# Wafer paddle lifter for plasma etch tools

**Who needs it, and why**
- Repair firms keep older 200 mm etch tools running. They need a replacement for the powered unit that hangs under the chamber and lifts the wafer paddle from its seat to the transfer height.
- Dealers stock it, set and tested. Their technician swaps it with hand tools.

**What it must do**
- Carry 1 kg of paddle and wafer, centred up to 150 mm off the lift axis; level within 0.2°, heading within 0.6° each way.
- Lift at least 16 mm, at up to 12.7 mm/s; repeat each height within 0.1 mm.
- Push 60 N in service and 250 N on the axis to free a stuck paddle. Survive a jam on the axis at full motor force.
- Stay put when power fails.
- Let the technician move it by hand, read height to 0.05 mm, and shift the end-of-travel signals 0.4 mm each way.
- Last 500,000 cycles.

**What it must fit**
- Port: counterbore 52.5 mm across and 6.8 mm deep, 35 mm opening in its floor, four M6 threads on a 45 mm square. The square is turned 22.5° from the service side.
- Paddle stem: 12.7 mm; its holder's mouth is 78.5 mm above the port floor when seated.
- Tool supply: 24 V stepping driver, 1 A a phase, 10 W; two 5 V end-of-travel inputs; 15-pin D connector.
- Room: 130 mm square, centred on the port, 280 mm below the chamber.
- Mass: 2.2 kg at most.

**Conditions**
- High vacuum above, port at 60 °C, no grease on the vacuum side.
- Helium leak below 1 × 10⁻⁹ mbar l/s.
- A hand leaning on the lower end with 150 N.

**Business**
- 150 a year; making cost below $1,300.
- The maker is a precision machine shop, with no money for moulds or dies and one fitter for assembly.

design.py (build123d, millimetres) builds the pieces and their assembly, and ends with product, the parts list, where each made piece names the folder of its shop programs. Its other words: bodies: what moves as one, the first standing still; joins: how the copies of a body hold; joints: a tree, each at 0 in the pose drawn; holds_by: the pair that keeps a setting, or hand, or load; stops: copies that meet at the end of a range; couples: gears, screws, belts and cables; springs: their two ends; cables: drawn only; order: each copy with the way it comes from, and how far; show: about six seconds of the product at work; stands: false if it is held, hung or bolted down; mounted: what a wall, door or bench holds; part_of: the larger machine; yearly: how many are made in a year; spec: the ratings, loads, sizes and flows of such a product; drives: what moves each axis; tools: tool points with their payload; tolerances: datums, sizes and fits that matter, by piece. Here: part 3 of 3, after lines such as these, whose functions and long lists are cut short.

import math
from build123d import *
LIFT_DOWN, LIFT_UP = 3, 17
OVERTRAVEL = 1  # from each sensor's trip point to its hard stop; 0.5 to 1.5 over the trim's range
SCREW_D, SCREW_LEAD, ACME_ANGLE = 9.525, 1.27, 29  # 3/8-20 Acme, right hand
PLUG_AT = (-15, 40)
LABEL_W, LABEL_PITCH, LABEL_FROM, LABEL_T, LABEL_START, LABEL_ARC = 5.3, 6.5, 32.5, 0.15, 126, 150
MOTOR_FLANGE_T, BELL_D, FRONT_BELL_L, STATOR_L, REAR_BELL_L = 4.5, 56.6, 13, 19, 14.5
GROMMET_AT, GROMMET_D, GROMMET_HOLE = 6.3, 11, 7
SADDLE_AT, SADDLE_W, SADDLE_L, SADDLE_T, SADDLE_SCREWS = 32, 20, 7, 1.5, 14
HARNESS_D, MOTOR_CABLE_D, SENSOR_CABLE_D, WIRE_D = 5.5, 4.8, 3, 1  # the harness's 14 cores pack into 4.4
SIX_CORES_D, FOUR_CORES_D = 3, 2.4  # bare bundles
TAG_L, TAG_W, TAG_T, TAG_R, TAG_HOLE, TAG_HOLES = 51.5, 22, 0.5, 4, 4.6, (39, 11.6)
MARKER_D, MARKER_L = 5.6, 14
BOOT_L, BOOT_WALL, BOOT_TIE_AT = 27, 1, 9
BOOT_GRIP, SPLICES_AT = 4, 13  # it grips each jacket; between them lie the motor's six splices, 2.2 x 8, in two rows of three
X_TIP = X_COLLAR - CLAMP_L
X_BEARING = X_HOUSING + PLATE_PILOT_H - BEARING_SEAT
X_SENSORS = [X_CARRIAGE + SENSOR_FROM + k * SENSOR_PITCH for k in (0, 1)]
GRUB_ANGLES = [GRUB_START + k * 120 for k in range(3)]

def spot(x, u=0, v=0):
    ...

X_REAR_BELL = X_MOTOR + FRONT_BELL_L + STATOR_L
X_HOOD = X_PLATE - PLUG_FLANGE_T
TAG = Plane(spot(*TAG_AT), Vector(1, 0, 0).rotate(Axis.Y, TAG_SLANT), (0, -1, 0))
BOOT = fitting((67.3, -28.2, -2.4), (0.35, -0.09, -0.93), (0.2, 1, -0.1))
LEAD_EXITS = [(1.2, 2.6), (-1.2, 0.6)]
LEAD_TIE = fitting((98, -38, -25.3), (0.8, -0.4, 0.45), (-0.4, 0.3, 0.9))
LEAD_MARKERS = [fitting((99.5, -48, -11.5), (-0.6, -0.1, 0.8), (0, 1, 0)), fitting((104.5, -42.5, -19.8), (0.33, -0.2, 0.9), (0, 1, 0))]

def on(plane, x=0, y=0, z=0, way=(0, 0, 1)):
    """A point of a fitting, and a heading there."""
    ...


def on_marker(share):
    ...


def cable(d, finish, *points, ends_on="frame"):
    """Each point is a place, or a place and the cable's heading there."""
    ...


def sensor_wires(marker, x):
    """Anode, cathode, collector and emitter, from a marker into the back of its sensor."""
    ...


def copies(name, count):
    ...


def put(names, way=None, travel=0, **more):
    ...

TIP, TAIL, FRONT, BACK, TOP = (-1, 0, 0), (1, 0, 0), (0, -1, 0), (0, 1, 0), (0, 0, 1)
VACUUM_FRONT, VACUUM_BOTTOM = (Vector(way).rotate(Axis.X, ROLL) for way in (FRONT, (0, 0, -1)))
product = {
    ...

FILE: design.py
    # Both rails come from the etch tool through the D plug (5 A a pin); it fuses them, and its emergency stop cuts the 24 V.
    # All 14 cores are 0.2 mm2 (AWG 24, 3 A) in thin-wall ETFE.
    # 24 V chopper driver, 1 A a phase: pins 1 to 6 -> harness -> six splices in the boot -> motor cable -> the motor's two centre-tapped phases.
    # 5 V, 45 mA: pins 8 to 11 (upper limit) and 12 to 15 (lower limit, home) take the sensors' own leads, which run unbroken through sleeve, boot and harness.
    #   The tool's interlock board feeds each anode (pins 8, 12, red) through 180 ohm, which gives 21 mA, and pulls each collector (10, 14, white) up
    #   with 10 kohm at a Schmitt input. Cathodes (9, 13, black) and emitters (11, 15, green) go to its 0 V.
    # A broken lead reads as a dark sensor, and stops the lift. There is no brake: the screw locks itself.
    "cables": [
        cable(HARNESS_D, "black rubber", (spot(X_HOOD - 6, *PLUG_AT), TIP), (spot(X_HOOD - SADDLE_AT - SADDLE_L / 2, *PLUG_AT), TIP), spot(77.5, -17, 33), spot(70, -21, 19),
              on(BOOT, y=HARNESS_D / 2), on(BOOT, y=HARNESS_D / 2, z=BOOT_GRIP)),
        cable(MOTOR_CABLE_D, "black rubber", on(BOOT, y=-HARNESS_D / 2, z=BOOT_GRIP, way=(0, 0, -1)), on(BOOT, y=-HARNESS_D / 2, way=(0, 0, -1)),
              *map(on_marker, (1, 0.5, 0)), spot(87, -25.5, 43), spot(98, -29.5, 49.8), spot(108.5, -35, 52), spot(120.5, -40.3, 51.2), spot(134, -41.5, 49.4), spot(148, -41.5, 47.6),
              *[on(TAG, x=side * TAG_HOLES[0] / 2, way=(1, 0, 0)) for side in (-1, 1)], spot(205, -42, 23.5), spot(217, -44, 13.5), spot(229, -44.5, 4.5),
              (spot(X_REAR_BELL + GROMMET_AT, -BELL_D / 2 - 2), BACK), (spot(X_REAR_BELL + GROMMET_AT, -BELL_D / 2 + 4), BACK)),
        *[cable(SIX_CORES_D, "white plastic", on(BOOT, y=y, z=BOOT_GRIP), on(BOOT, y=-SIX_CORES_D / 2, z=SPLICES_AT)) for y in (SIX_CORES_D / 2, -HARNESS_D / 2)],
        *[cable(FOUR_CORES_D, "white plastic", on(BOOT, x, HARNESS_D / 2 + WIRE_D, BOOT_GRIP), on(BOOT, x, y, BOOT_L - BOOT_GRIP)) for x, y in LEAD_EXITS],
        *[cable(SENSOR_CABLE_D, "black rubber", on(BOOT, *out, BOOT_L - BOOT_GRIP), on(BOOT, *out, BOOT_L - 1), low, on(LEAD_TIE, y=y), on(marker), on(marker, z=MARKER_L - 3))
          for out, low, y, marker in zip(LEAD_EXITS, (spot(88, -31, -28.5), spot(87.5, -34.5, -31)), (1.7, -1.7), LEAD_MARKERS)],
        *[wire for marker, x in zip(LEAD_MARKERS, X_SENSORS) for wire in sensor_wires(marker, x)],
    ],
    "order": [
        put("Small flange-1"),
        put("Neck-1", TAIL, 10),
        {"group": "sealed rod", "steps": [put("Lift rod-1"), put(["Bellows front ring-1", "Bellows-1", "Bellows rear ring-1"], TAIL, 62)]},
        put("@sealed rod", TIP, 62),
        {"group": "flange", "steps": [put("Main flange-1"), put("Guide sleeve-1", TIP, 15), put("Vacuum bush-1", TIP, 22), put("Bush ring-1", TIP, 8),
                                      put("Chamber O-ring-1", TIP, 55), put("Flange O-ring-1", TAIL, 8)]},
        put("@flange", TIP, 80),
        *[step for screw, washer in zip(copies("Flange screw", 3), copies("Flange washer", 3))
          for step in ({"group": screw.lower(), "steps": [put(screw), put(washer, TIP, 24)]}, put("@" + screw.lower(), TAIL, 21.5))],
        put(copies("Jack screw", 3), TAIL, 15),
        {"group": "body", "steps": [put("Body-1"), put("Carrier bush-1", TIP, 28), put("Stop washer-1", TAIL, 45)]},
        put("@body", TAIL, 18),
        *[put(name, Vector(BACK).rotate(Axis.X, angle), 10) for name, angle in zip(copies("Body set screw", 3), GRUB_ANGLES)],
        {"group": "carrier", "steps": [put("Nut carrier-1"), put("Drive nut-1", TAIL, 10), put(copies("Nut screw", 3), TAIL, 10)]},
        put("@carrier", TAIL, 68),
        put(["Roller stud-1", "Roller-1"], BACK, 15),
        put("Rod screw-1", TAIL, 66),
        put("Flag-1", FRONT, 10),
        *[put(name, FRONT, 25) for name in copies("Flag screw", 2)],
        put("Stop washer-2", TAIL, 10),
        {"group": "plate", "steps": [put("Middle plate-1"), put(copies("Guide pin", 2), TIP, 8), put("Trim screw-1", TAIL, 22), put("Retaining washer-1", TIP, 15),
                                     put("Trim spring-1", TIP, 16), put("Sensor carriage-1", TIP, 43), put("Housing-1", TAIL, 6), put(copies("Housing screw", 3), TIP, 14)]},
        put("@plate", TAIL, 50),
        put(copies("Body screw", 4), TAIL, 85),  # these, spindle, cap and dial go in through the motor's pilot bore
        put("Stop pin-1", FRONT, 26),
        {"group": "spindle", "steps": [put("Lead screw-1"), put(["Bearing inner ring-1", "Bearing outer ring-1"], TAIL, 47),
                                       put(["Bearing inner ring-2", "Bearing outer ring-2"], TAIL, 42), put("Locknut-1", TAIL, 36), put("Locknut-2", TAIL, 33)]},
        put("@spindle", TAIL, 120, lead=SCREW_LEAD, at=spot(X_BEARING)),
        put("Bearing cap-1", TAIL, 70),
        put(copies("Cap screw", 3), TAIL, 75),
        put("Dial-1", TAIL, 68),
        put("Dial set screw-1", FRONT, 26),
        {"group": "motor", "steps": [put(["Motor front bell-1", "Motor stator-1", "Motor rear bell-1", "Motor rotor-1", "Motor grommet-1"]),
                                     put(["Coupling screw hub-1", "Coupling disc-1", "Coupling motor hub-1"], TIP, 18), put("Hub screw-2", BACK, 22)]},
        put("@motor", TAIL, 52),
        put(copies("Motor washer", 4), TAIL, 5),
        put(copies("Motor screw", 4), TAIL, 14),
        put("Hub screw-1", FRONT, 35),
        {"group": "clamp", "steps": [put("Paddle clamp-1"), put("Guide collar-1", TAIL, 14)]},
        put("@clamp", TIP, 28),
        put("Clamp screw-1", TIP, 36),
        put("Collar screw-1", VACUUM_BOTTOM, 20),
        put(copies("Pinch screw", 2), VACUUM_FRONT, 18),
        put("Trim knob-1", TAIL, 6),
        put(copies("Limit sensor", 2), FRONT, 10),
        put(copies("Sensor screw", 4), FRONT, 10),
        {"group": "connector", "steps": [put("D plug-1"), put(["Hood-1", "Hood saddle-1"], TIP, 8), put(copies("Saddle screw", 2), TOP, 12)]},
        put("@connector", TIP, 8),
        put(copies("Plug screw", 2), TIP, 26),
        put(["Motor marker-1", "Splice boot-1", *copies("Lead marker", 2)], in_place="threaded"),
        put("Tag-1", FRONT, 10),
        put([*copies("Tag tie", 2), "Harness tie-1", "Lead tie-1"], in_place="tied"),
        put(copies("Label", 3), Vector(BACK).rotate(Axis.X, LABEL_START + LABEL_ARC / 2), 20),
    ],
    "show": [
        {"move": {"lift": OVERTRAVEL - LIFT_DOWN}, "seconds": 0.6},
        {"move": {"lift": LIFT_UP - OVERTRAVEL}, "seconds": 2.2},
        {"move": {"lift": LIFT_UP - OVERTRAVEL}, "seconds": 0.5},
        {"move": {"lift": OVERTRAVEL - LIFT_DOWN}, "seconds": 2.2},
        {"move": {"lift": 0}, "seconds": 0.6},
    ],
    "spec": {
        "grams": 1800,
        "volts": 24,
        "watts": 10,
        "mates": [["Housing-1", "NEMA 23"]],
        "work": [{"drive": "lift", "by": "motor", "out": "lift", "travel": LIFT_DOWN + LIFT_UP, "newtons": 25, "rated": 60}],
        "loads": [{"on": "Paddle clamp-1", "newtons": 670, "way": TAIL, "at": spot(X_TIP)},  # the hardest stall against the paddle
                  {"on": "Motor rear bell-1", "newtons": 150, "way": BACK, "at": spot(X_REAR_BELL)}],  # a hand that leans on the motor
    },
}
